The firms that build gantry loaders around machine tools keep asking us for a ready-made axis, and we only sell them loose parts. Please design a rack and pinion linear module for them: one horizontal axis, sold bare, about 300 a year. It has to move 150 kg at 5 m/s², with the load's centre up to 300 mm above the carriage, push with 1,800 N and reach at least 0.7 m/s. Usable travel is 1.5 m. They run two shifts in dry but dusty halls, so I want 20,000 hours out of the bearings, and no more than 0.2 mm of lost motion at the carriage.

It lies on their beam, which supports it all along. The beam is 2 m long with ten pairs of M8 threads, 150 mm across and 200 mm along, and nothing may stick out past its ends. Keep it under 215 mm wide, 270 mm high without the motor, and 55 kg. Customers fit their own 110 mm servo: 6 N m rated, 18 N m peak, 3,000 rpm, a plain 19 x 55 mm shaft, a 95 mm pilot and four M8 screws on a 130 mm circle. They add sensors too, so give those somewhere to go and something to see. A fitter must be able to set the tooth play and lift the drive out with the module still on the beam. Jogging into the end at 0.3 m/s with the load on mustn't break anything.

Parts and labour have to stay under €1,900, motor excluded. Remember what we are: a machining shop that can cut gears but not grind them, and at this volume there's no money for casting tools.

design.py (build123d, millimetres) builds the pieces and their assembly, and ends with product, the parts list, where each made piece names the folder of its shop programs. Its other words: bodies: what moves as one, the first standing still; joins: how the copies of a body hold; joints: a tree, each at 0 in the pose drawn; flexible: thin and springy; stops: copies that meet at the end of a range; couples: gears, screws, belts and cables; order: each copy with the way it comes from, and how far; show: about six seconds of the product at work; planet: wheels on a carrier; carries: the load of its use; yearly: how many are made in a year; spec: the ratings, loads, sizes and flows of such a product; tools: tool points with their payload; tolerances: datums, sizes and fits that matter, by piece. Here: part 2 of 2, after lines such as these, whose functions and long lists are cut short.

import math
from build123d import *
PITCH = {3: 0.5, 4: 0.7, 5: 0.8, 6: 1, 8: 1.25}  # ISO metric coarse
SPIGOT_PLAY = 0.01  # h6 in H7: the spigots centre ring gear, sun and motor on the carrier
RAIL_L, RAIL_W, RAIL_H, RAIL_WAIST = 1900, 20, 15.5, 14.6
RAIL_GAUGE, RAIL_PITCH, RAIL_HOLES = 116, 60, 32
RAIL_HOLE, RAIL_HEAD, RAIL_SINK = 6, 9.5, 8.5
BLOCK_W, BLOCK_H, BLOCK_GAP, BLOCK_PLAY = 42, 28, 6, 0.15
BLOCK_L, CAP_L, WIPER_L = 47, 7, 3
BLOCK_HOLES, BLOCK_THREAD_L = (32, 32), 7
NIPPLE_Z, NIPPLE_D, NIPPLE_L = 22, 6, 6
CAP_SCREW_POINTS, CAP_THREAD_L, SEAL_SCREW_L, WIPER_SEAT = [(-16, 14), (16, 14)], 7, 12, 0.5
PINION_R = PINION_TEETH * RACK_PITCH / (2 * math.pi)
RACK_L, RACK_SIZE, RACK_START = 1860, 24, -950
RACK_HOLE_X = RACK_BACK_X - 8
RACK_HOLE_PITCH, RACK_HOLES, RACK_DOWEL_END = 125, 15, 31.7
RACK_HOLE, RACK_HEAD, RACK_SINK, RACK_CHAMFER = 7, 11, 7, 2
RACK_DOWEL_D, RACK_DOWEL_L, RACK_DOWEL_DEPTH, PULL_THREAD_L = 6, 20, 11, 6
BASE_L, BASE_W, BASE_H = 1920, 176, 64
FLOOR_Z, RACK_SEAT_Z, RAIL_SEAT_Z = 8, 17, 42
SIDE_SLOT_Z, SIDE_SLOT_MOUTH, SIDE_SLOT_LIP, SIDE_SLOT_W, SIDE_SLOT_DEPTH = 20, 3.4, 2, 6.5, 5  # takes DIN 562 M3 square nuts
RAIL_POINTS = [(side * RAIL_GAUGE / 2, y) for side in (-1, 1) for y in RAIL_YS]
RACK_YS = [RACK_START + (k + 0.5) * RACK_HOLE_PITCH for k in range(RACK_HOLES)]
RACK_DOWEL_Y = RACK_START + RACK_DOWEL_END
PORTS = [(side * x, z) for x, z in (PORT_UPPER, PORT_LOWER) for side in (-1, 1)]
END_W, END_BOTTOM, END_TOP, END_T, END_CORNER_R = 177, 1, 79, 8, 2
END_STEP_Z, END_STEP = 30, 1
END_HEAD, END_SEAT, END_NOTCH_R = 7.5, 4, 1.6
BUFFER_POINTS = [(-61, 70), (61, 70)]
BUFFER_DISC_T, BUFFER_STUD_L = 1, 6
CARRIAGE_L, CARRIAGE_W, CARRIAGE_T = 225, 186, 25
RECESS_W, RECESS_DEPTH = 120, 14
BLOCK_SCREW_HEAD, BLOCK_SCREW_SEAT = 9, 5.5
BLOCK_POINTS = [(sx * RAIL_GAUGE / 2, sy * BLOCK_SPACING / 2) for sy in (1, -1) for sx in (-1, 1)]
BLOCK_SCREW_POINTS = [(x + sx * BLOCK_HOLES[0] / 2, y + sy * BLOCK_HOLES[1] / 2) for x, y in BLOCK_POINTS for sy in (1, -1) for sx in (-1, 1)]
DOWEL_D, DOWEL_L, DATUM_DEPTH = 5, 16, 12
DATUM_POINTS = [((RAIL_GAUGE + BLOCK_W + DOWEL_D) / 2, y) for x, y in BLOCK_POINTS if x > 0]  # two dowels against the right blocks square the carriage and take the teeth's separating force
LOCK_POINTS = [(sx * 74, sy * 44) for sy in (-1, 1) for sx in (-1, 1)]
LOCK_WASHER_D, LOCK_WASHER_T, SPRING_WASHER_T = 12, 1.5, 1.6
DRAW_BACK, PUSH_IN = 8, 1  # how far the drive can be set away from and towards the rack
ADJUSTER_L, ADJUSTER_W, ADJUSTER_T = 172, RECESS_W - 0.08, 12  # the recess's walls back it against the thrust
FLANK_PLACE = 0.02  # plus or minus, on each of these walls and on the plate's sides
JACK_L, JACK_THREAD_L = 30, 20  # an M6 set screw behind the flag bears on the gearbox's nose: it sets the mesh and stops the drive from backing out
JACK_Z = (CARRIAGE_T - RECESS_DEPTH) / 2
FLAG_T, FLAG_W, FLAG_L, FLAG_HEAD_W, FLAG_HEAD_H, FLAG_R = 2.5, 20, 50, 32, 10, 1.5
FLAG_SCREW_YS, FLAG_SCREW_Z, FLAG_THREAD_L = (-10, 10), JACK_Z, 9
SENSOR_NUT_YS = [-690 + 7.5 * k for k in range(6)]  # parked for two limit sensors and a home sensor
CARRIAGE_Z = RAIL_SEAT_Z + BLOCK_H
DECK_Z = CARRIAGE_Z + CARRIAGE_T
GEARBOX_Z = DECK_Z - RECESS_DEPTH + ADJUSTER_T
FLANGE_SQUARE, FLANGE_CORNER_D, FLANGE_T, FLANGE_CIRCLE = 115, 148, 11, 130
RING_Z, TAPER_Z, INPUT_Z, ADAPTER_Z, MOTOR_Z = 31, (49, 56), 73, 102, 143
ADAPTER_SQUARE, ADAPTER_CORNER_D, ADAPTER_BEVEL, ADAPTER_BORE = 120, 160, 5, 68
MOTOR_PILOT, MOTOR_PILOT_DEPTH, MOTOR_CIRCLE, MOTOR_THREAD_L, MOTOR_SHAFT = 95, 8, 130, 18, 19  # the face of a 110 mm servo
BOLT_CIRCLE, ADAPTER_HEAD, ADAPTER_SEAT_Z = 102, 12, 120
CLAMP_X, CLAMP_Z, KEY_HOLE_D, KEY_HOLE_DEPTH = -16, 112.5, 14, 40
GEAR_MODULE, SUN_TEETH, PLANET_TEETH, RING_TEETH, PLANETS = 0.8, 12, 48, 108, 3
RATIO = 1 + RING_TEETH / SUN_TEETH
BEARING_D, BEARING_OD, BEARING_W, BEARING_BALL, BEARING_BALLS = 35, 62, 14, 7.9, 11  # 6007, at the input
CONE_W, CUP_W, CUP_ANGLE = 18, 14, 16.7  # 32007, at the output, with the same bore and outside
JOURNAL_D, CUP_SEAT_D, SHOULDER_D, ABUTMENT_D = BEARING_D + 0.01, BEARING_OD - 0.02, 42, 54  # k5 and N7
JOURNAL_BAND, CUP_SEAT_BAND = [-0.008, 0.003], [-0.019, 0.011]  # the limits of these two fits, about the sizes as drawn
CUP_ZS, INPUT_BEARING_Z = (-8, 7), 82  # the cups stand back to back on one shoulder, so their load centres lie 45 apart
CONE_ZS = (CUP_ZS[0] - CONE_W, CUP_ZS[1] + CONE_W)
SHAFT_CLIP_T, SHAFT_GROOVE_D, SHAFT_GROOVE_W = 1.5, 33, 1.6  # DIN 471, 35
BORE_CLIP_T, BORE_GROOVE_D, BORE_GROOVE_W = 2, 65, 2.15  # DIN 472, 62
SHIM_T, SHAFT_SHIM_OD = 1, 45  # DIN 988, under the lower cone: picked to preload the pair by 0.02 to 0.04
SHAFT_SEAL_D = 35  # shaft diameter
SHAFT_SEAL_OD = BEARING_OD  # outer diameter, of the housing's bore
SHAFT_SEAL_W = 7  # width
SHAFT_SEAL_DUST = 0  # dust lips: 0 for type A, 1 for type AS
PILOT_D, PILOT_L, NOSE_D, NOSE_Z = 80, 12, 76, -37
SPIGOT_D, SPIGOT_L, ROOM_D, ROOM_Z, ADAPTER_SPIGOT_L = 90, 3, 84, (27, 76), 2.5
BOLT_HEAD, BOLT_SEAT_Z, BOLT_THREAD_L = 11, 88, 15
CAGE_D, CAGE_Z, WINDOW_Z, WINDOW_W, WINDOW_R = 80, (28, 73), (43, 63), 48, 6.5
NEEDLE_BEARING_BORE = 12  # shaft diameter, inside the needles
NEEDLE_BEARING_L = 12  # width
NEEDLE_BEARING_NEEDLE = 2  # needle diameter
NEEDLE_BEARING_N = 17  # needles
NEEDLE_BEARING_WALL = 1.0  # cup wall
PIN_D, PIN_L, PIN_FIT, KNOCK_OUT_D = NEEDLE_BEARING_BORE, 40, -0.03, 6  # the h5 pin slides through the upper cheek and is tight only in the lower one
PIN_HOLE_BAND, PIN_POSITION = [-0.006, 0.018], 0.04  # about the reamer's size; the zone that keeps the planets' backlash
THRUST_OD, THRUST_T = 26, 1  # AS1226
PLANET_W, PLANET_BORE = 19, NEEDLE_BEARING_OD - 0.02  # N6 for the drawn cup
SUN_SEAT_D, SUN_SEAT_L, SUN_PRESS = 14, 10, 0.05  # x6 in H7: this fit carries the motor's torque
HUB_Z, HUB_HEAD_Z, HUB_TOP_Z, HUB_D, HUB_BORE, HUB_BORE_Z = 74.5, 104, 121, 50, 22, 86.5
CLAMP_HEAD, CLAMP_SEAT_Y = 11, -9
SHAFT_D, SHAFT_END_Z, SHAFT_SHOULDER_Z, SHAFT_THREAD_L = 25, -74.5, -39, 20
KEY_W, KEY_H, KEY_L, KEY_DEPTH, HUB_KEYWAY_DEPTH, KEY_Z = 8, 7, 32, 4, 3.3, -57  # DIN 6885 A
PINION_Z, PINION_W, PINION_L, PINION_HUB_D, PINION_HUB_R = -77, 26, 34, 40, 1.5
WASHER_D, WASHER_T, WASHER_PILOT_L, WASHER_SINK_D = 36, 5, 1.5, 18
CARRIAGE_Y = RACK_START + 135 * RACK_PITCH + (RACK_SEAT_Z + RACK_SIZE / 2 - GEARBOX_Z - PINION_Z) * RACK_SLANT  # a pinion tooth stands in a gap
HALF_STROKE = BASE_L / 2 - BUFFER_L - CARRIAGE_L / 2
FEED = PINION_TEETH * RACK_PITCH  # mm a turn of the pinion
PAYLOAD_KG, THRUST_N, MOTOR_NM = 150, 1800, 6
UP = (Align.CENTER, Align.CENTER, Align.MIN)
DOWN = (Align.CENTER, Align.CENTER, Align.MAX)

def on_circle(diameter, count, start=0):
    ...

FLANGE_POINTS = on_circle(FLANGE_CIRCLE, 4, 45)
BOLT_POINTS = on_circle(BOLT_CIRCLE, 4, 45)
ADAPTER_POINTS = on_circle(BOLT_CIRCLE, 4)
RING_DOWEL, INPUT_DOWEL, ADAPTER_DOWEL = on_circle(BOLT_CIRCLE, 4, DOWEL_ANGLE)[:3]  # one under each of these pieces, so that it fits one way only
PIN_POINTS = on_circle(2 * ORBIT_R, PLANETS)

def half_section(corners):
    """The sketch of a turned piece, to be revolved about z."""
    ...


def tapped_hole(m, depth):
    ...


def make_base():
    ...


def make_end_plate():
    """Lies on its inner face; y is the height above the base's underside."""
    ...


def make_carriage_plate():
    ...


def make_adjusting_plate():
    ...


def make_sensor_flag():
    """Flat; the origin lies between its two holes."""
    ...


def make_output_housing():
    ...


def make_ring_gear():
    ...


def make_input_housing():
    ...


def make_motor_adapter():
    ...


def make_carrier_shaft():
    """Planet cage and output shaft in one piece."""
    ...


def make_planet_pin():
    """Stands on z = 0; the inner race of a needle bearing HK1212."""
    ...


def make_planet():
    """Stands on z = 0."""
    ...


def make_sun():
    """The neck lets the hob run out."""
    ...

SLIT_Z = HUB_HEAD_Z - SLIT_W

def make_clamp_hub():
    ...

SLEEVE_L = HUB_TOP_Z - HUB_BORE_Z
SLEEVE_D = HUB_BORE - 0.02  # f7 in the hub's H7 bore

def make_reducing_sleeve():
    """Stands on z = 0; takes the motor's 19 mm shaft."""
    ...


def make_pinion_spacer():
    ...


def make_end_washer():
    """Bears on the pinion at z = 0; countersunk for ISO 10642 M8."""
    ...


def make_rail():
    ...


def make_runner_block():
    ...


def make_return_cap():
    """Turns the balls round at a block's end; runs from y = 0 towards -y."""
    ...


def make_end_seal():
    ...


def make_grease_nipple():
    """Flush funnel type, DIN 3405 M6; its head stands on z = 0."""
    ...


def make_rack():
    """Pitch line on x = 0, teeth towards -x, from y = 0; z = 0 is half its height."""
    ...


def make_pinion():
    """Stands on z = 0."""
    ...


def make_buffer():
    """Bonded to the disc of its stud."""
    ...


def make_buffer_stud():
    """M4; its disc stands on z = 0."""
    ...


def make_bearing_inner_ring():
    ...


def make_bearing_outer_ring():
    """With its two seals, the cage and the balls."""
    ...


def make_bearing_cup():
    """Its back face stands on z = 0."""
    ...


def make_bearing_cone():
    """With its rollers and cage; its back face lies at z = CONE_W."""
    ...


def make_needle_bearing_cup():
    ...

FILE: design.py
def make_needle_bearing_needles():
    middle, room = (NEEDLE_BEARING_BORE + NEEDLE_BEARING_NEEDLE) / 2, NEEDLE_BEARING_L - 2 * NEEDLE_BEARING_WALL
    with BuildPart() as needles:
        Cylinder(middle + 0.25 * NEEDLE_BEARING_NEEDLE, room - 0.2)  # the cage
        Cylinder(middle - 0.2 * NEEDLE_BEARING_NEEDLE, room, mode=Mode.SUBTRACT)
        with PolarLocations(middle, NEEDLE_BEARING_N):
            Cylinder(NEEDLE_BEARING_NEEDLE / 2 - 0.01, room - 0.4 * NEEDLE_BEARING_NEEDLE - 0.6)
    return Pos(0, 0, NEEDLE_BEARING_L / 2) * needles.part


def make_shaft_seal_seal():
    r, h, w = SHAFT_SEAL_D / 2, (SHAFT_SEAL_OD - SHAFT_SEAL_D) / 2, SHAFT_SEAL_W  # h is the room between shaft and housing
    ring = [(0.93, 0), (1, 0.1), (1, 0.9), (0.93, 1), (0.76, 1), (0.72, 0.95), (0.72, 0.28)]
    # the lip touches the shaft at 0.72 of the width: steep (45 deg) on the oil side, shallow (25 deg) on the air side
    lip = [(0.3, 0.28), (0.25, 0.42), (0.3, 0.56), (0.3, 0.76), (0.36, 0.8), (0.36, 0.88), (0.3, 0.95), (0.23, 0.95), (0, 0.72), (0.205, 0.28), (0.22, 0)]
    with BuildPart() as seal:
        with BuildSketch(Plane.XZ):
            with BuildLine():
                Polyline(*[(r + a * h, b * w) for a, b in ring], *[(r + a * w, b * w) for a, b in lip], close=True)
            make_face()
            with Locations((r + 0.34 * w, 0.66 * w)):
                Circle(0.07 * w)  # the garter spring, in its groove, a little to the air side of the edge
            if SHAFT_SEAL_DUST:
                with BuildLine():
                    Polyline(*[(r + a * w, b * w) for a, b in [(0.25, 0.02), (0.25, 0.2), (0, 0.1), (0, 0.04)]], close=True)
                make_face()
        revolve(axis=Axis.Z)
    return seal.part


def make_shaft_circlip():
    inner, band, lug, gap = SHAFT_GROOVE_D / 2, 3.9, 5.6, 5
    with BuildPart() as clip:
        with BuildSketch():
            with Locations((0, 0.2 * band)):
                Circle(inner + 0.8 * band)
            Rectangle(3 * gap, inner + lug, align=(Align.CENTER, Align.MAX))
            Circle(inner + lug, mode=Mode.INTERSECT)
            Circle(inner, mode=Mode.SUBTRACT)
            Rectangle(gap, 2 * inner, align=(Align.CENTER, Align.MAX), mode=Mode.SUBTRACT)
            with Locations((-gap, -inner - 2.4), (gap, -inner - 2.4)):
                Circle(1.25, mode=Mode.SUBTRACT)
        extrude(amount=SHAFT_CLIP_T)
    return clip.part


def make_bore_circlip():
    outer, band, lug, gap = BORE_GROOVE_D / 2, 5.5, 7.3, 8
    with BuildPart() as clip:
        with BuildSketch():
            Circle(outer)
            with Locations((0, -0.2 * band)):
                Circle(outer - 0.8 * band, mode=Mode.SUBTRACT)
            with Locations((0, -outer)):
                Rectangle(gap + 11, 2 * lug)
                Rectangle(gap, 3 * lug, mode=Mode.SUBTRACT)
            Circle(outer, mode=Mode.INTERSECT)
            with Locations((-6.7, 5 - outer), (6.7, 5 - outer)):
                Circle(1.25, mode=Mode.SUBTRACT)
        extrude(amount=BORE_CLIP_T)
    return clip.part


def make_key():
    with BuildPart() as key:
        with BuildSketch():
            SlotOverall(KEY_L, KEY_W)
        extrude(amount=KEY_H)
        chamfer(key.edges().filter_by(Plane.XY), 0.3)
    return key.part


def make_dowel(d, length):
    with BuildPart() as pin:
        revolve(half_section([(0, 0), (d, 0, d / 10), (d, length, d / 10), (0, length)]), Axis.Z)
    return pin.part


def make_pull_dowel():
    """ISO 8735: an M4 screw draws it out of its blind hole."""
    with BuildPart() as pin:
        add(make_dowel(RACK_DOWEL_D, RACK_DOWEL_L))
        with Locations((0, 0, RACK_DOWEL_L)):
            add(tapped_hole(4, PULL_THREAD_L), mode=Mode.SUBTRACT)
    return pin.part


def make_washer(bore, outside, thickness):
    with BuildPart() as washer:
        Cylinder(outside / 2, thickness, align=UP)
        Hole(bore / 2)
    return washer.part


def make_spring_washer():
    """DIN 7980 M5, pressed flat."""
    with BuildPart() as washer:
        add(make_washer(5.3, 8.8, SPRING_WASHER_T))
        with Locations(Location((4, 0, SPRING_WASHER_T / 2), (30, 0, 0))):
            Box(4, 0.3, 6, mode=Mode.SUBTRACT)
    return washer.part


def make_square_nut():
    """DIN 562 M3."""
    with BuildPart() as nut:
        Box(5.5, 5.5, 1.8, align=DOWN)
        Hole(3 / 2)
    return nut.part


def make_cap_screw(m, length):
    """ISO 4762."""
    head, key = {4: (7, 3), 5: (8.5, 4), 6: (10, 5), 8: (13, 6)}[m]
    with BuildPart() as screw:
        revolve(half_section([(0, -length), (m, -length, m / 10), (m, 0), (head, 0), (head, m, m / 10), (0, m)]), Axis.Z)
        with BuildSketch(Plane.XY.offset(m)):
            RegularPolygon(key / 2, 6, major_radius=False)
        extrude(amount=-0.55 * m, mode=Mode.SUBTRACT)
    return screw.part


def make_set_screw(length):
    """ISO 4026 M6, with a flat point."""
    with BuildPart() as screw:
        revolve(half_section([(0, -length), (6, -length, 0.6), (6, 0), (0, 0)]), Axis.Z)
        with BuildSketch():
            RegularPolygon(3 / 2, 6, major_radius=False)
        extrude(amount=-3.5, mode=Mode.SUBTRACT)
    return screw.part


def make_countersunk_screw(length):
    """ISO 10642 M8."""
    with BuildPart() as screw:
        revolve(half_section([(0, -length), (8, -length, 0.8), (8, -4.96), (17.92, 0), (0, 0)]), Axis.Z)
        with BuildSketch():
            RegularPolygon(5 / 2, 6, major_radius=False)
        extrude(amount=-3.5, mode=Mode.SUBTRACT)
    return screw.part


def make_pan_screw(length):
    """ISO 7045 M3."""
    with BuildPart() as screw:
        revolve(half_section([(0, -length), (3, -length, 0.35), (3, 0), (5.6, 0), (5.6, 2.4), (0, 2.4)]), Axis.Z)
        fillet(screw.edges().sort_by(Axis.Z)[-1], 1.3)
        with BuildSketch(Plane.XY.offset(2.4)):
            Rectangle(2.8, 0.7)
            Rectangle(0.7, 2.8)
        extrude(amount=-1.4, mode=Mode.SUBTRACT)
    return screw.part


# ---------------------------------------------------------------- assembly

CARRIAGE = Location((0, CARRIAGE_Y, CARRIAGE_Z))
GEARBOX = Location((0, CARRIAGE_Y, GEARBOX_Z))
ENDS = [Location((0, -BASE_L / 2, 0), (90, 0, 0)), Location((0, BASE_L / 2, 0), (90, 180, 0))]
BLOCKS = [Location((x, CARRIAGE_Y + y, RAIL_SEAT_Z)) for x, y in BLOCK_POINTS]
BLOCK_ENDS = [block * Rot(0, 0, turn) * Pos(0, -BLOCK_L / 2, 0) for block in BLOCKS for turn in (0, 180)]
BUFFERS = [end * Pos(x, y, 0) * Rot(180, 0, 0) for end in ENDS for x, y in BUFFER_POINTS]
OUTPUT_BEARINGS = [GEARBOX * Pos(0, 0, CUP_ZS[0]) * Rot(180, 0, 0), GEARBOX * Pos(0, 0, CUP_ZS[1])]
PINS = [GEARBOX * Pos(x, y, 0) for x, y in PIN_POINTS]
TO_LEFT = Rot(0, -90, 0)

if __name__ == "__main__":
    end_plate, buffer, buffer_stud, rail, block = make_end_plate(), make_buffer(), make_buffer_stud(), make_rail(), make_runner_block()
    return_cap, end_seal, seal_screw, nipple = make_return_cap(), make_end_seal(), make_pan_screw(SEAL_SCREW_L), make_grease_nipple()
    planet, needle_cup, needles = make_planet(), make_needle_bearing_cup(), make_needle_bearing_needles()
    cup, cone, shaft_circlip = make_bearing_cup(), make_bearing_cone(), make_shaft_circlip()
    dowel, planet_pin = make_dowel(DOWEL_D, DOWEL_L), make_planet_pin()
    rail_screw, rack_screw, block_screw, lock_screw = make_cap_screw(5, 20), make_cap_screw(6, 30), make_cap_screw(5, 12), make_cap_screw(5, 25)
    end_screw, flange_screw, through_bolt, adapter_screw = make_cap_screw(4, 16), make_cap_screw(8, 22), make_cap_screw(6, 70), make_cap_screw(6, 30)
    flag_screw, sensor_screw, sensor_nut = make_pan_screw(8), make_pan_screw(5), make_square_nut()
    lock_washer, spring_washer, sensor_washer = make_washer(5.3, LOCK_WASHER_D, LOCK_WASHER_T), make_spring_washer(), make_washer(3.2, 7, 0.5)
    thrust_washer = make_washer(PIN_D + 0.1, THRUST_OD, THRUST_T)
    window_middle = sum(WINDOW_Z) / 2

    assembly = Compound(children=[
        Location() * make_base(),  # Base-1
        *[Pos(side * RAIL_GAUGE / 2, 0, RAIL_SEAT_Z) * rail for side in (-1, 1)],  # Rail
        *[Pos(x, y, RAIL_SEAT_Z + RAIL_H - RAIL_SINK) * rail_screw for x, y in RAIL_POINTS],  # Rail screw
        Pos(PINION_R, RACK_START, RACK_SEAT_Z + RACK_SIZE / 2) * make_rack(),  # Rack-1
        *[Pos(RACK_HOLE_X, y, RACK_SEAT_Z + RACK_SIZE - RACK_SINK) * rack_screw for y in RACK_YS],  # Rack screw
        Pos(RACK_HOLE_X, RACK_DOWEL_Y, RACK_SEAT_Z - RACK_DOWEL_DEPTH) * make_pull_dowel(),  # Rack dowel-1
        *[end * end_plate for end in ENDS],  # End plate
        *[end * Pos(x, y, END_SEAT) * end_screw for end in ENDS for x, y in PORTS],  # End screw
        *[place * buffer for place in BUFFERS],  # Buffer
        *[place * buffer_stud for place in BUFFERS],  # Buffer stud
        *[Pos(SIDE_SLOT_LIP - BASE_W / 2, y, SIDE_SLOT_Z) * TO_LEFT * sensor_nut for y in SENSOR_NUT_YS],  # Sensor nut
        *[Pos(-BASE_W / 2, y, SIDE_SLOT_Z) * TO_LEFT * sensor_washer for y in SENSOR_NUT_YS],  # Sensor washer
        *[Pos(-BASE_W / 2 - 0.5, y, SIDE_SLOT_Z) * TO_LEFT * sensor_screw for y in SENSOR_NUT_YS],  # Sensor screw

        *[place * block for place in BLOCKS],  # Runner block
        *[place * return_cap for place in BLOCK_ENDS],  # Return cap
        *[place * Pos(0, -CAP_L, 0) * end_seal for place in BLOCK_ENDS],  # End seal
        *[place * Pos(x, -CAP_L - WIPER_SEAT, z) * Rot(90, 0, 0) * seal_screw for place in BLOCK_ENDS for x, z in CAP_SCREW_POINTS],  # Seal screw
        *[place * Pos(0, -CAP_L - WIPER_SEAT, NIPPLE_Z) * Rot(90, 0, 0) * nipple for place in BLOCK_ENDS],  # Grease nipple
        CARRIAGE * make_carriage_plate(),  # Carriage plate-1
        *[CARRIAGE * Pos(x, y, DATUM_DEPTH - DOWEL_L) * dowel for x, y in DATUM_POINTS],  # Carriage dowel
        CARRIAGE * Pos(-NOSE_D / 2 - JACK_L, 0, JACK_Z) * TO_LEFT * make_set_screw(JACK_L),  # Jack screw-1
        *[CARRIAGE * Pos(x, y, BLOCK_SCREW_SEAT) * block_screw for x, y in BLOCK_SCREW_POINTS],  # Block screw
        CARRIAGE * Pos(-CARRIAGE_W / 2, 0, FLAG_SCREW_Z) * Rot(90, -90, 0) * make_sensor_flag(),  # Sensor flag-1
        *[CARRIAGE * Pos(-CARRIAGE_W / 2 - FLAG_T, y, FLAG_SCREW_Z) * TO_LEFT * flag_screw for y in FLAG_SCREW_YS],  # Flag screw
        GEARBOX * Pos(0, 0, -ADJUSTER_T) * make_adjusting_plate(),  # Adjusting plate-1
        *[GEARBOX * Pos(x, y, 0) * lock_washer for x, y in LOCK_POINTS],  # Lock washer
        *[GEARBOX * Pos(x, y, LOCK_WASHER_T) * spring_washer for x, y in LOCK_POINTS],  # Spring washer
        *[GEARBOX * Pos(x, y, LOCK_WASHER_T + SPRING_WASHER_T) * lock_screw for x, y in LOCK_POINTS],  # Lock screw

        GEARBOX * make_output_housing(),  # Output housing-1
        *[GEARBOX * Pos(x, y, FLANGE_T) * flange_screw for x, y in FLANGE_POINTS],  # Flange screw
        GEARBOX * make_ring_gear(),  # Ring gear-1
        GEARBOX * make_input_housing(),  # Input housing-1
        *[GEARBOX * Pos(x, y, BOLT_SEAT_Z) * through_bolt for x, y in BOLT_POINTS],  # Through bolt
        GEARBOX * make_motor_adapter(),  # Motor adapter-1
        *[GEARBOX * Pos(x, y, ADAPTER_SEAT_Z) * adapter_screw for x, y in ADAPTER_POINTS],  # Adapter screw
        *[GEARBOX * Pos(*point, z - DOWEL_L / 2) * dowel for point, z in ((RING_DOWEL, RING_Z), (INPUT_DOWEL, INPUT_Z), (ADAPTER_DOWEL, ADAPTER_Z))],  # Housing dowel
        *[place * cup for place in OUTPUT_BEARINGS],  # Bearing cup
        *[place * cone for place in OUTPUT_BEARINGS],  # Bearing cone
        GEARBOX * Pos(0, 0, INPUT_BEARING_Z) * make_bearing_outer_ring(),  # Bearing outer ring-1
        GEARBOX * Pos(0, 0, INPUT_BEARING_Z) * make_bearing_inner_ring(),  # Bearing inner ring-1
        GEARBOX * Pos(0, 0, CONE_ZS[0] - SHIM_T) * make_washer(BEARING_D + 0.15, SHAFT_SHIM_OD, SHIM_T),  # Shaft shim-1
        GEARBOX * Pos(0, 0, INPUT_BEARING_Z + BEARING_W) * make_bore_circlip(),  # Bore circlip-1
        *[GEARBOX * Pos(0, 0, z - SHAFT_CLIP_T) * shaft_circlip for z in (CONE_ZS[0] - SHIM_T, INPUT_BEARING_Z)],  # Shaft circlip
        GEARBOX * Pos(0, 0, NOSE_Z) * make_shaft_seal_seal(),  # Shaft seal-1

        GEARBOX * make_carrier_shaft(),  # Carrier shaft-1
        *[pin * Pos(0, 0, CAGE_Z[1] - PIN_L) * planet_pin for pin in PINS],  # Planet pin
        *[pin * Pos(0, 0, z) * thrust_washer for pin in PINS for z in (WINDOW_Z[0], WINDOW_Z[1] - THRUST_T)],  # Thrust washer
        *[pin * Pos(0, 0, window_middle - PLANET_W / 2) * Rot(0, 0, 180 / PLANET_TEETH) * planet for pin in PINS],  # Planet
        *[pin * Pos(0, 0, window_middle - NEEDLE_BEARING_L / 2) * needle_cup for pin in PINS],  # Needle cup
        *[pin * Pos(0, 0, window_middle - NEEDLE_BEARING_L / 2) * needles for pin in PINS],  # Needles
        GEARBOX * make_sun(),  # Sun-1
        GEARBOX * make_clamp_hub(),  # Clamp hub-1
        GEARBOX * Pos(0, 0, HUB_BORE_Z) * make_reducing_sleeve(),  # Reducing sleeve-1
        GEARBOX * Pos(CLAMP_X, CLAMP_SEAT_Y, CLAMP_Z) * Rot(90, 0, 0) * make_cap_screw(6, 25),  # Clamp screw-1
        GEARBOX * Pos(0, 0, PINION_Z + PINION_L) * make_pinion_spacer(),  # Pinion spacer-1
        GEARBOX * Pos(SHAFT_D / 2 - KEY_DEPTH, 0, KEY_Z) * Rot(0, 90, 0) * make_key(),  # Key-1
        GEARBOX * Pos(0, 0, PINION_Z) * make_pinion(),  # Pinion-1
        GEARBOX * Pos(0, 0, PINION_Z) * make_end_washer(),  # End washer-1
        GEARBOX * Pos(0, 0, PINION_Z - WASHER_T + 0.04) * Rot(180, 0, 0) * make_countersunk_screw(25),  # Pinion screw-1
    ])


# ---------------------------------------------------------------- product


def copies(name, first, last=None):
    """copies("Planet", 3) gives Planet-1 to Planet-3; with two numbers, from the first to the last."""
    return [f"{name}-{k}" for k in (range(first, last + 1) if last else range(1, first + 1))]


def made(folder, material, finish):
    return {"folder": folder, "material": material, "finish": finish}


def thread(m, start, end, male=False):
    return {"male": male, "d": m, "pitch": PITCH[m], "from": list(start), "to": list(end)}


def put(names, way=(0, 0, 1), travel=40):
    return {"put": [names] if isinstance(names, str) else names, "from": list(way), "travel": travel}


def fit(d, z, size, centre=(0, 0)):
    """The band of an upright bore or journal, on its size as drawn."""
    return {"at": [*centre, z], "d": d, "size": size}


def flanks(width, z):
    """Two faces across y that are finished in one set-up."""
    return [{"at": [0, side * width / 2, z], "place": FLANK_PLACE} for side in (-1, 1)]


def block_unit(k):
    return [f"Runner block-{k}", *[copy for name in ("Return cap", "End seal", "Grease nipple") for copy in copies(name, 2 * k - 1, 2 * k)], *copies("Seal screw", 4 * k - 3, 4 * k)]


def buffer_unit(k):
    return [f"Buffer-{k}", f"Buffer stud-{k}"]


ALUMINIUM, ALLOY_STEEL, GEAR_STEEL, PLAIN_STEEL = "aluminium 6061-T6", "alloy steel 42CrMo4", "case-hardening steel 16MnCr5", "steel C45"
GUIDE = "profile rail and carriage 20, low series, 42 x 28 x 67, 1900 long, 14.5 kN"
BUFFER = "solid polyurethane buffer 16 x 10, 90 Shore A, with a bonded stud M4 x 6"
TAPER_BEARING = "taper roller bearing 32007, 35 x 62 x 18, 43 kN"
BALL_BEARING = "ball bearing 6007-2RS, 35 x 62 x 14, 16.8 kN"
NEEDLE_BEARING = "drawn cup needle bearing HK1212, 12 x 18 x 12"
BELOW, LEFT, NEAR = (0, 0, -1), (-1, 0, 0), (0, -1, 0)
AXIS_AT = [0, CARRIAGE_Y, GEARBOX_Z]
TRAVEL = [-HALF_STROKE - CARRIAGE_Y, HALF_STROKE - CARRIAGE_Y]

# The module is sold as a bare axis: motor, drive, sensors and their cables are the machine builder's.
product = {
    "name": "Rack and pinion linear module",
    "yearly": 300,
    "pieces": {
        "Base": made("base", "aluminium 6063-T6", "anodised aluminium"),
        "End plate": made("end_plate", ALUMINIUM, "aluminium"),
        "Carriage plate": made("carriage_plate", ALUMINIUM, "aluminium"),
        "Adjusting plate": made("adjusting_plate", ALUMINIUM, "aluminium"),
        "Sensor flag": made("sensor_flag", "structural steel S355", "zinc steel"),
        "Output housing": made("output_housing", ALUMINIUM, "aluminium"),
        "Ring gear": made("ring_gear", ALLOY_STEEL, "blackened steel"),  # tempered to 30 HRC before it is broached, so it stays round; its flanks see only 250 MPa
        "Input housing": made("input_housing", ALUMINIUM, "aluminium"),
        "Motor adapter": made("motor_adapter", ALUMINIUM, "aluminium"),
        "Carrier shaft": made("carrier_shaft", ALLOY_STEEL, "ground steel"),
        "Planet pin": made("planet_pin", "bearing steel 100Cr6", "ground steel"),
        "Planet": made("planet", GEAR_STEEL, "bright steel"),  # the flanks of planets and sun stay as hobbed and thinly case-hardened, not ground
        "Sun": made("sun", GEAR_STEEL, "bright steel"),
        "Clamp hub": made("clamp_hub", ALLOY_STEEL, "bright steel"),
        "Reducing sleeve": made("reducing_sleeve", PLAIN_STEEL, "blackened steel"),
        "Pinion spacer": made("pinion_spacer", PLAIN_STEEL, "blackened steel"),
        "End washer": made("end_washer", PLAIN_STEEL, "blackened steel"),
        "Rail": {"bought": GUIDE, "material": "bearing steel", "finish": "ground steel", "grams": 3950},
        "Runner block": {"bought": GUIDE, "material": "bearing steel", "finish": "ground steel", "grams": 220, "threads": [
            *[thread(5, (x, y, BLOCK_H), (x, y, BLOCK_H - BLOCK_THREAD_L)) for x in (-BLOCK_HOLES[0] / 2, BLOCK_HOLES[0] / 2) for y in (-BLOCK_HOLES[1] / 2, BLOCK_HOLES[1] / 2)],
            *[thread(3, (x, end * BLOCK_L / 2, z), (x, end * (BLOCK_L / 2 - CAP_THREAD_L), z)) for end in (-1, 1) for x, z in CAP_SCREW_POINTS]]},
        "Return cap": {"bought": GUIDE, "material": "acetal (POM)", "finish": "#1c4632 plastic", "grams": 6, "threads": [thread(6, (0, -CAP_L, NIPPLE_Z), (0, NIPPLE_L - CAP_L, NIPPLE_Z))]},
        "End seal": {"bought": GUIDE, "material": "steel", "finish": "#a8231c plastic", "grams": 4},  # rubber moulded on a steel plate
        "Seal screw": {"bought": GUIDE, "material": "steel", "finish": "blackened steel", "grams": 1, "threads": [thread(3, (0, 0, 0), (0, 0, -SEAL_SCREW_L), male=True)]},
        "Grease nipple": {"bought": GUIDE, "material": "steel", "finish": "zinc steel", "grams": 1.5, "threads": [thread(6, (0, 0, 0), (0, 0, -5), male=True)]},
        "Rack": {"bought": "helical rack module 2, right-hand, 24 x 24, cut to 1860, teeth hardened and ground", "material": PLAIN_STEEL, "finish": "blackened steel", "grams": 7400},
        "Pinion": {"bought": "helical pinion module 2, 24 teeth, left-hand, bore 25 H6 with keyway, teeth hardened and ground", "material": ALLOY_STEEL, "finish": "blackened steel", "grams": 350},
        "Buffer": {"bought": BUFFER, "material": "polyurethane", "finish": "black plastic", "grams": 2},
        "Buffer stud": {"bought": BUFFER, "material": "steel", "finish": "blackened steel", "grams": 2.2, "threads": [thread(4, (0, 0, 0), (0, 0, -BUFFER_STUD_L), male=True)]},
        "Bearing cup": {"bought": TAPER_BEARING, "material": "bearing steel", "finish": "ground steel", "grams": 80},
        "Bearing cone": {"bought": TAPER_BEARING, "material": "bearing steel", "finish": "ground steel", "grams": 145},
        "Bearing outer ring": {"bought": BALL_BEARING, "material": "bearing steel", "finish": "ground steel", "grams": 105},
        "Bearing inner ring": {"bought": BALL_BEARING, "material": "bearing steel", "finish": "ground steel", "grams": 50},
        "Needle cup": {"bought": NEEDLE_BEARING, "material": "case-hardened sheet steel", "finish": "bright steel", "grams": 5.5},
        "Needles": {"bought": NEEDLE_BEARING, "material": "bearing steel 100Cr6 needles in a steel cage", "finish": "bright steel", "grams": 4.5},
        "Thrust washer": {"bought": "hardened thrust washer AS1226, 12 x 26 x 1", "material": "bearing steel", "finish": "ground steel", "grams": 3},
        "Shaft seal": {"bought": "rotary shaft seal 35 x 62 x 7, type A, nbr", "material": "rubber", "finish": "black rubber", "grams": 28},
        "Shaft shim": {"bought": "shim rings DIN 988, 35 x 45, picked at assembly, 1 in all", "material": "steel", "finish": "bright steel", "grams": 5},
        "Shaft circlip": {"bought": "shaft circlip DIN 471 35 x 1.5, groove 33 x 1.6", "material": "spring steel", "finish": "blackened spring steel", "grams": 4, "flexible": True},
        "Bore circlip": {"bought": "bore circlip DIN 472 62 x 2, groove 65 x 2.15", "material": "spring steel", "finish": "blackened spring steel", "grams": 12, "flexible": True},
        "Key": {"bought": "parallel key DIN6885 A 8 x 7 x 32, steel C45", "material": PLAIN_STEEL, "finish": "bright steel", "grams": 13.3},
        "Rack dowel": {"bought": "hardened pull dowel 6 m6 x 20 with an M4 hole, steel, ISO 8735", "material": "hardened steel, 60 HRC", "finish": "ground steel", "grams": 3.8,
                       "threads": [thread(4, (0, 0, RACK_DOWEL_L), (0, 0, RACK_DOWEL_L - PULL_THREAD_L))]},
        **{name: {"bought": "hardened dowel pin 5 m6 x 16, steel, ISO 8734", "material": "hardened steel, 60 HRC", "finish": "ground steel", "grams": 2.5} for name in ("Housing dowel", "Carriage dowel")},
        "Spring washer": {"bought": "spring lock washer M5, DIN 7980, square section, 5.1 x 8.8 x 1.6", "material": "zinc steel", "finish": "zinc steel", "grams": 0.4},
        "Lock washer": {"bought": "flat washer 5.3 x 12 x 1.5, steel", "material": "zinc steel", "finish": "zinc steel", "grams": 1.1},
        "Jack screw": {"bought": "self-locking set screw M6 x 30 with a nylon patch, flat point, ISO 4026", "material": "steel", "finish": "blackened steel", "grams": 5.9,
                       "threads": [thread(6, (0, 0, 0), (0, 0, -JACK_L), male=True)]},
        "Sensor nut": {"bought": "square nut DIN 562 M3", "material": "steel", "finish": "zinc steel", "grams": 0.3, "threads": [thread(3, (0, 0, 0), (0, 0, -1.8))]},
        # The zinc-plated cap screws are class 8.8, the black ones 12.9 and the pinion's 10.9.
        # All but the jack screw and the sensor screws go in with thread locker, which is not drawn or listed
        **{name: {"bought": size, "finish": "zinc steel"} for name, size in {
            "Rail screw": "ISO4762 M5x20", "Rack screw": "ISO4762 M6x30", "Block screw": "ISO4762 M5x12", "Lock screw": "ISO4762 M5x25",
            "Flange screw": "ISO4762 M8x22", "Flag screw": "ISO7045 M3x8", "Sensor screw": "ISO7045 M3x5", "Sensor washer": "ISO7089 M3"}.items()},
        **{name: {"bought": size, "finish": "blackened steel"} for name, size in {
            "End screw": "ISO4762 M4x16", "Through bolt": "ISO4762 M6x70", "Adapter screw": "ISO4762 M6x30", "Clamp screw": "ISO4762 M6x25",
            "Pinion screw": "ISO10642 M8x25"}.items()},
    },
    "bodies": {
        "base": ["Base-1"],
        "carriage": [
            *[copy for k in range(1, 5) for copy in block_unit(k)], "Carriage plate-1", *copies("Carriage dowel", 2), *copies("Block screw", 16), "Sensor flag-1", *copies("Flag screw", 2),
            "Adjusting plate-1", "Jack screw-1", *copies("Lock washer", 4), *copies("Spring washer", 4), *copies("Lock screw", 4),
            "Output housing-1", *copies("Flange screw", 4), "Ring gear-1", "Input housing-1", *copies("Through bolt", 4), "Motor adapter-1", *copies("Adapter screw", 4),
            *copies("Housing dowel", 3), *copies("Bearing cup", 2), "Bearing outer ring-1", "Bore circlip-1", "Shaft seal-1"],
        "output": [
            "Carrier shaft-1", *copies("Planet pin", 3), *copies("Thrust washer", 6), *copies("Needles", 3), *copies("Bearing cone", 2), "Shaft shim-1", "Shaft circlip-1",
            "Pinion spacer-1", "Key-1", "Pinion-1", "End washer-1", "Pinion screw-1"],
        "input": ["Clamp hub-1", "Sun-1", "Reducing sleeve-1", "Clamp screw-1", "Bearing inner ring-1", "Shaft circlip-2"],
        **{f"planet {k}": [f"Planet-{k}", f"Needle cup-{k}"] for k in (1, 2, 3)},
    },

    "joins": [
        ["Rack dowel-1", "Base-1", "press"], *[[pin, "Carriage plate-1", "press"] for pin in copies("Carriage dowel", 2)],
        ["Housing dowel-1", "Output housing-1", "press"], ["Housing dowel-2", "Input housing-1", "press"], ["Housing dowel-3", "Input housing-1", "press"],
        *[[ring, "Carrier shaft-1", "press"] for ring in copies("Bearing cone", 2)], *[[ring, "Output housing-1", "press"] for ring in copies("Bearing cup", 2)],
        ["Bearing inner ring-1", "Clamp hub-1", "press"],
        ["Bearing outer ring-1", "Input housing-1", "press"],
        ["Shaft circlip-1", "Carrier shaft-1", "snap"], ["Shaft circlip-2", "Clamp hub-1", "snap"], ["Bore circlip-1", "Input housing-1", "snap"],
        *[[pin, "Carrier shaft-1", "press"] for pin in copies("Planet pin", 3)],
        *[[f"Needle cup-{k}", f"Planet-{k}", "press"] for k in (1, 2, 3)],
        ["Shaft seal-1", "Output housing-1", "press"], ["Sun-1", "Clamp hub-1", "press"], ["Pinion-1", "Carrier shaft-1", "press"],
        ["Reducing sleeve-1", "Clamp hub-1", "clamp"],  # squeezed only once the motor's shaft is in it
    ],
    "joints": [
        {"name": "travel", "type": "slide", "on": "base", "moves": "carriage", "at": [0, CARRIAGE_Y, CARRIAGE_Z], "axis": [0, 1, 0], "range": TRAVEL},
        {"name": "output", "type": "hinge", "on": "carriage", "moves": "output", "at": AXIS_AT, "axis": [0, 0, 1]},
        {"name": "input", "type": "hinge", "on": "carriage", "moves": "input", "at": [0, CARRIAGE_Y, GEARBOX_Z + INPUT_BEARING_Z + BEARING_W / 2], "axis": [0, 0, 1]},
        *[{"name": f"planet {k}", "type": "hinge", "on": "output", "moves": f"planet {k}", "at": [x, CARRIAGE_Y + y, GEARBOX_Z + sum(WINDOW_Z) / 2], "axis": [0, 0, 1]} for k, (x, y) in enumerate(PIN_POINTS, 1)],
    ],
    "stops": [  # both buffers of an end meet the carriage plate and nothing else; limit sensors must brake the axis before them
        {"joint": "travel", "at": TRAVEL[0], "between": ["Carriage plate-1", "Buffer-1"]},
        {"joint": "travel", "at": TRAVEL[1], "between": ["Carriage plate-1", "Buffer-3"]},
    ],
    "couples": [
        {"follows": "output", "drive": "input", "ratio": 1 / RATIO, "between": ["Planet-1", "Sun-1"], "planet": True},
        *[{"follows": f"planet {k}", "drive": "output", "ratio": -RING_TEETH / PLANET_TEETH, "between": [f"Planet-{k}", "Ring gear-1"], "planet": True} for k in (1, 2, 3)],
        {"follows": "travel", "drive": "output", "ratio": -FEED / 360, "between": ["Rack-1", "Pinion-1"]},
    ],
    "order": [
        {"put": ["Base-1"]},
        put(copies("Rail", 2)), put(copies("Rail screw", len(RAIL_POINTS))),
        put("Rack dowel-1", travel=60), put("Rack-1", travel=60), put(copies("Rack screw", RACK_HOLES), travel=60),
        *[put(block_unit(k), NEAR, BASE_L / 2 + CARRIAGE_L) for k in range(1, 5)],
        {"group": "table", "steps": [{"put": ["Carriage plate-1"]}, put(copies("Carriage dowel", 2), BELOW)]},
        put("@table"), put(copies("Block screw", 16)),
        *[{"group": f"planet {k}", "steps": [{"put": [f"Planet-{k}"]}, put([f"Needle cup-{k}", f"Needles-{k}"]), put(f"Thrust washer-{2 * k - 1}", BELOW), put(f"Thrust washer-{2 * k}")]} for k in (1, 2, 3)],
        {"group": "carrier", "steps": [
            {"put": ["Carrier shaft-1"]},
            *[step for k, (x, y) in enumerate(on_circle(2, PLANETS), 1) for step in (put(f"@planet {k}", (x, y, 0), 50), put(f"Planet pin-{k}", travel=50))],
            put("Bearing cone-2", BELOW, 110)]},
        {"group": "hub", "steps": [{"put": ["Clamp hub-1"]}, put("Sun-1", BELOW), put("Reducing sleeve-1"), put("Clamp screw-1", NEAR)]},
        {"group": "input side", "steps": [
            {"put": ["Input housing-1"]}, put(["Bearing outer ring-1", "Bearing inner ring-1"]), put("Bore circlip-1"), put("@hub", travel=70), put("Shaft circlip-2", BELOW, 45),
            put("Housing dowel-2", BELOW), put("Housing dowel-3")]},
        {"group": "drive", "steps": [
            {"put": ["Adjusting plate-1"]}, put("Output housing-1", travel=50), put(copies("Flange screw", 4)),
            put("Bearing cup-1", BELOW), put("Bearing cup-2"), put("@carrier", travel=120), put("Bearing cone-1", BELOW, 75),
            put("Shaft shim-1", BELOW, 60), put("Shaft circlip-1", BELOW, 60), put("Shaft seal-1", BELOW, 50),
            put("Key-1", (1, 0, 0), 15), put("Pinion spacer-1", BELOW), put("Pinion-1", BELOW), put("End washer-1", BELOW), put("Pinion screw-1", BELOW),
            # The gears are packed with grease, and the ring gear's two faces take flange sealant; neither is drawn
            put("Housing dowel-1", travel=60), put("Ring gear-1", travel=50), put("@input side"), put(copies("Through bolt", 4), travel=90),
            put("Motor adapter-1"), put(copies("Adapter screw", 4), travel=60)]},
        {"put": ["@drive"], "path": [[-DRAW_BACK, 0, 0], [0, 0, 100]]},
        put("Jack screw-1", LEFT, 60), put(copies("Lock washer", 4)), put(copies("Spring washer", 4)), put(copies("Lock screw", 4)),
        put("Sensor flag-1", LEFT), put(copies("Flag screw", 2), LEFT),
        *[put(nut, NEAR, 320) for nut in reversed(copies("Sensor nut", 6))], put(copies("Sensor washer", 6), LEFT), put(copies("Sensor screw", 6), LEFT),
        *[step for k, out in ((1, -1), (2, 1)) for step in (
            {"group": f"end {k}", "steps": [{"put": [f"End plate-{k}"]}, *[put(buffer_unit(n), (0, -out, 0)) for n in (2 * k - 1, 2 * k)]]},
            put(f"@end {k}", (0, out, 0)), put(copies("End screw", 4 * k - 3, 4 * k), (0, out, 0)))],
    ],
    "show": [
        {"move": {"input": 700 / FEED * RATIO * 360}, "seconds": 1.5}, {"move": {"input": -800 / FEED * RATIO * 360}, "seconds": 3}, {"move": {"input": 0}, "seconds": 1.5}],
    "tolerances": {
        "Carriage plate": {"features": flanks(RECESS_W, CARRIAGE_T - RECESS_DEPTH / 2)},
        "Adjusting plate": {"features": flanks(ADJUSTER_W, ADJUSTER_T / 2)},
        "Output housing": {"features": [
            fit(SPIGOT_D - SPIGOT_PLAY, RING_Z + SPIGOT_L / 2, "js6"),
            fit(CUP_SEAT_D, CUP_ZS[0] - CUP_W / 2, CUP_SEAT_BAND), fit(CUP_SEAT_D, CUP_ZS[1] + CUP_W / 2, CUP_SEAT_BAND)]},
        "Input housing": {"features": [
            fit(SPIGOT_D - SPIGOT_PLAY, INPUT_Z - SPIGOT_L / 2, "js6"), fit(ADAPTER_BORE - SPIGOT_PLAY, ADAPTER_Z + ADAPTER_SPIGOT_L / 2, "js6")]},
        "Carrier shaft": {"datums": [[-(JOURNAL_D + SHOULDER_D) / 4, 0, CONE_ZS[1]], [-JOURNAL_D / 2, 0, 0]], "features": [  # the pin holes lie far from the hardened land, and stay as reamed
            fit(JOURNAL_D, 0, JOURNAL_BAND),
            *[{**fit(d, z, PIN_HOLE_BAND, point), "position": PIN_POSITION} for point in PIN_POINTS for d, z in ((PIN_D + PIN_FIT, WINDOW_Z[0] - PIN_D / 2), (PIN_D, WINDOW_Z[1] + PIN_D / 2))]]},
        "Planet pin": {"features": [fit(PIN_D, PIN_L / 2, "h5")]},
        # The servo's h6 shaft slides in with 0.02 to 0.1 of play in all, which the clamp can close; hub and sleeve are gauged before they are slit.
        "Clamp hub": {"features": [fit(SUN_SEAT_D, HUB_Z + SUN_SEAT_L / 2, "H7"), fit(HUB_BORE, (HUB_BORE_Z + SLIT_Z) / 2, "H7")]},
        "Reducing sleeve": {"features": [fit(MOTOR_SHAFT, SLEEVE_L / 2, "H7"), fit(SLEEVE_D, SLEEVE_L / 2, "h7")]},
        "Motor adapter": {"features": [fit(MOTOR_PILOT, MOTOR_Z - MOTOR_PILOT_DEPTH / 2, "H7")]},
    },
    "tools": [{"on": "Carriage plate-1", "at": [0, CARRIAGE_Y, DECK_Z], "payload_kg": PAYLOAD_KG}],
    "carries": [{"on": ["Carriage plate-1"], "newtons": round(PAYLOAD_KG * 9.81)}],
    "spec": {
        "size": [BASE_L + 2 * (END_T + END_STEP), None, GEARBOX_Z + MOTOR_Z],
        "grams": 47500,
        "mates": [["Motor adapter-1", f"PCD {MOTOR_CIRCLE}"]],
        "work": [{"drive": "input", "by": "motor", "out": "travel", "travel": FEED / RATIO, "newtons": THRUST_N, "rated": 1000 * MOTOR_NM}],  # for one turn of the motor
        "loads": [{"joint": "input", "newton_metres": MOTOR_NM}],
    },
}
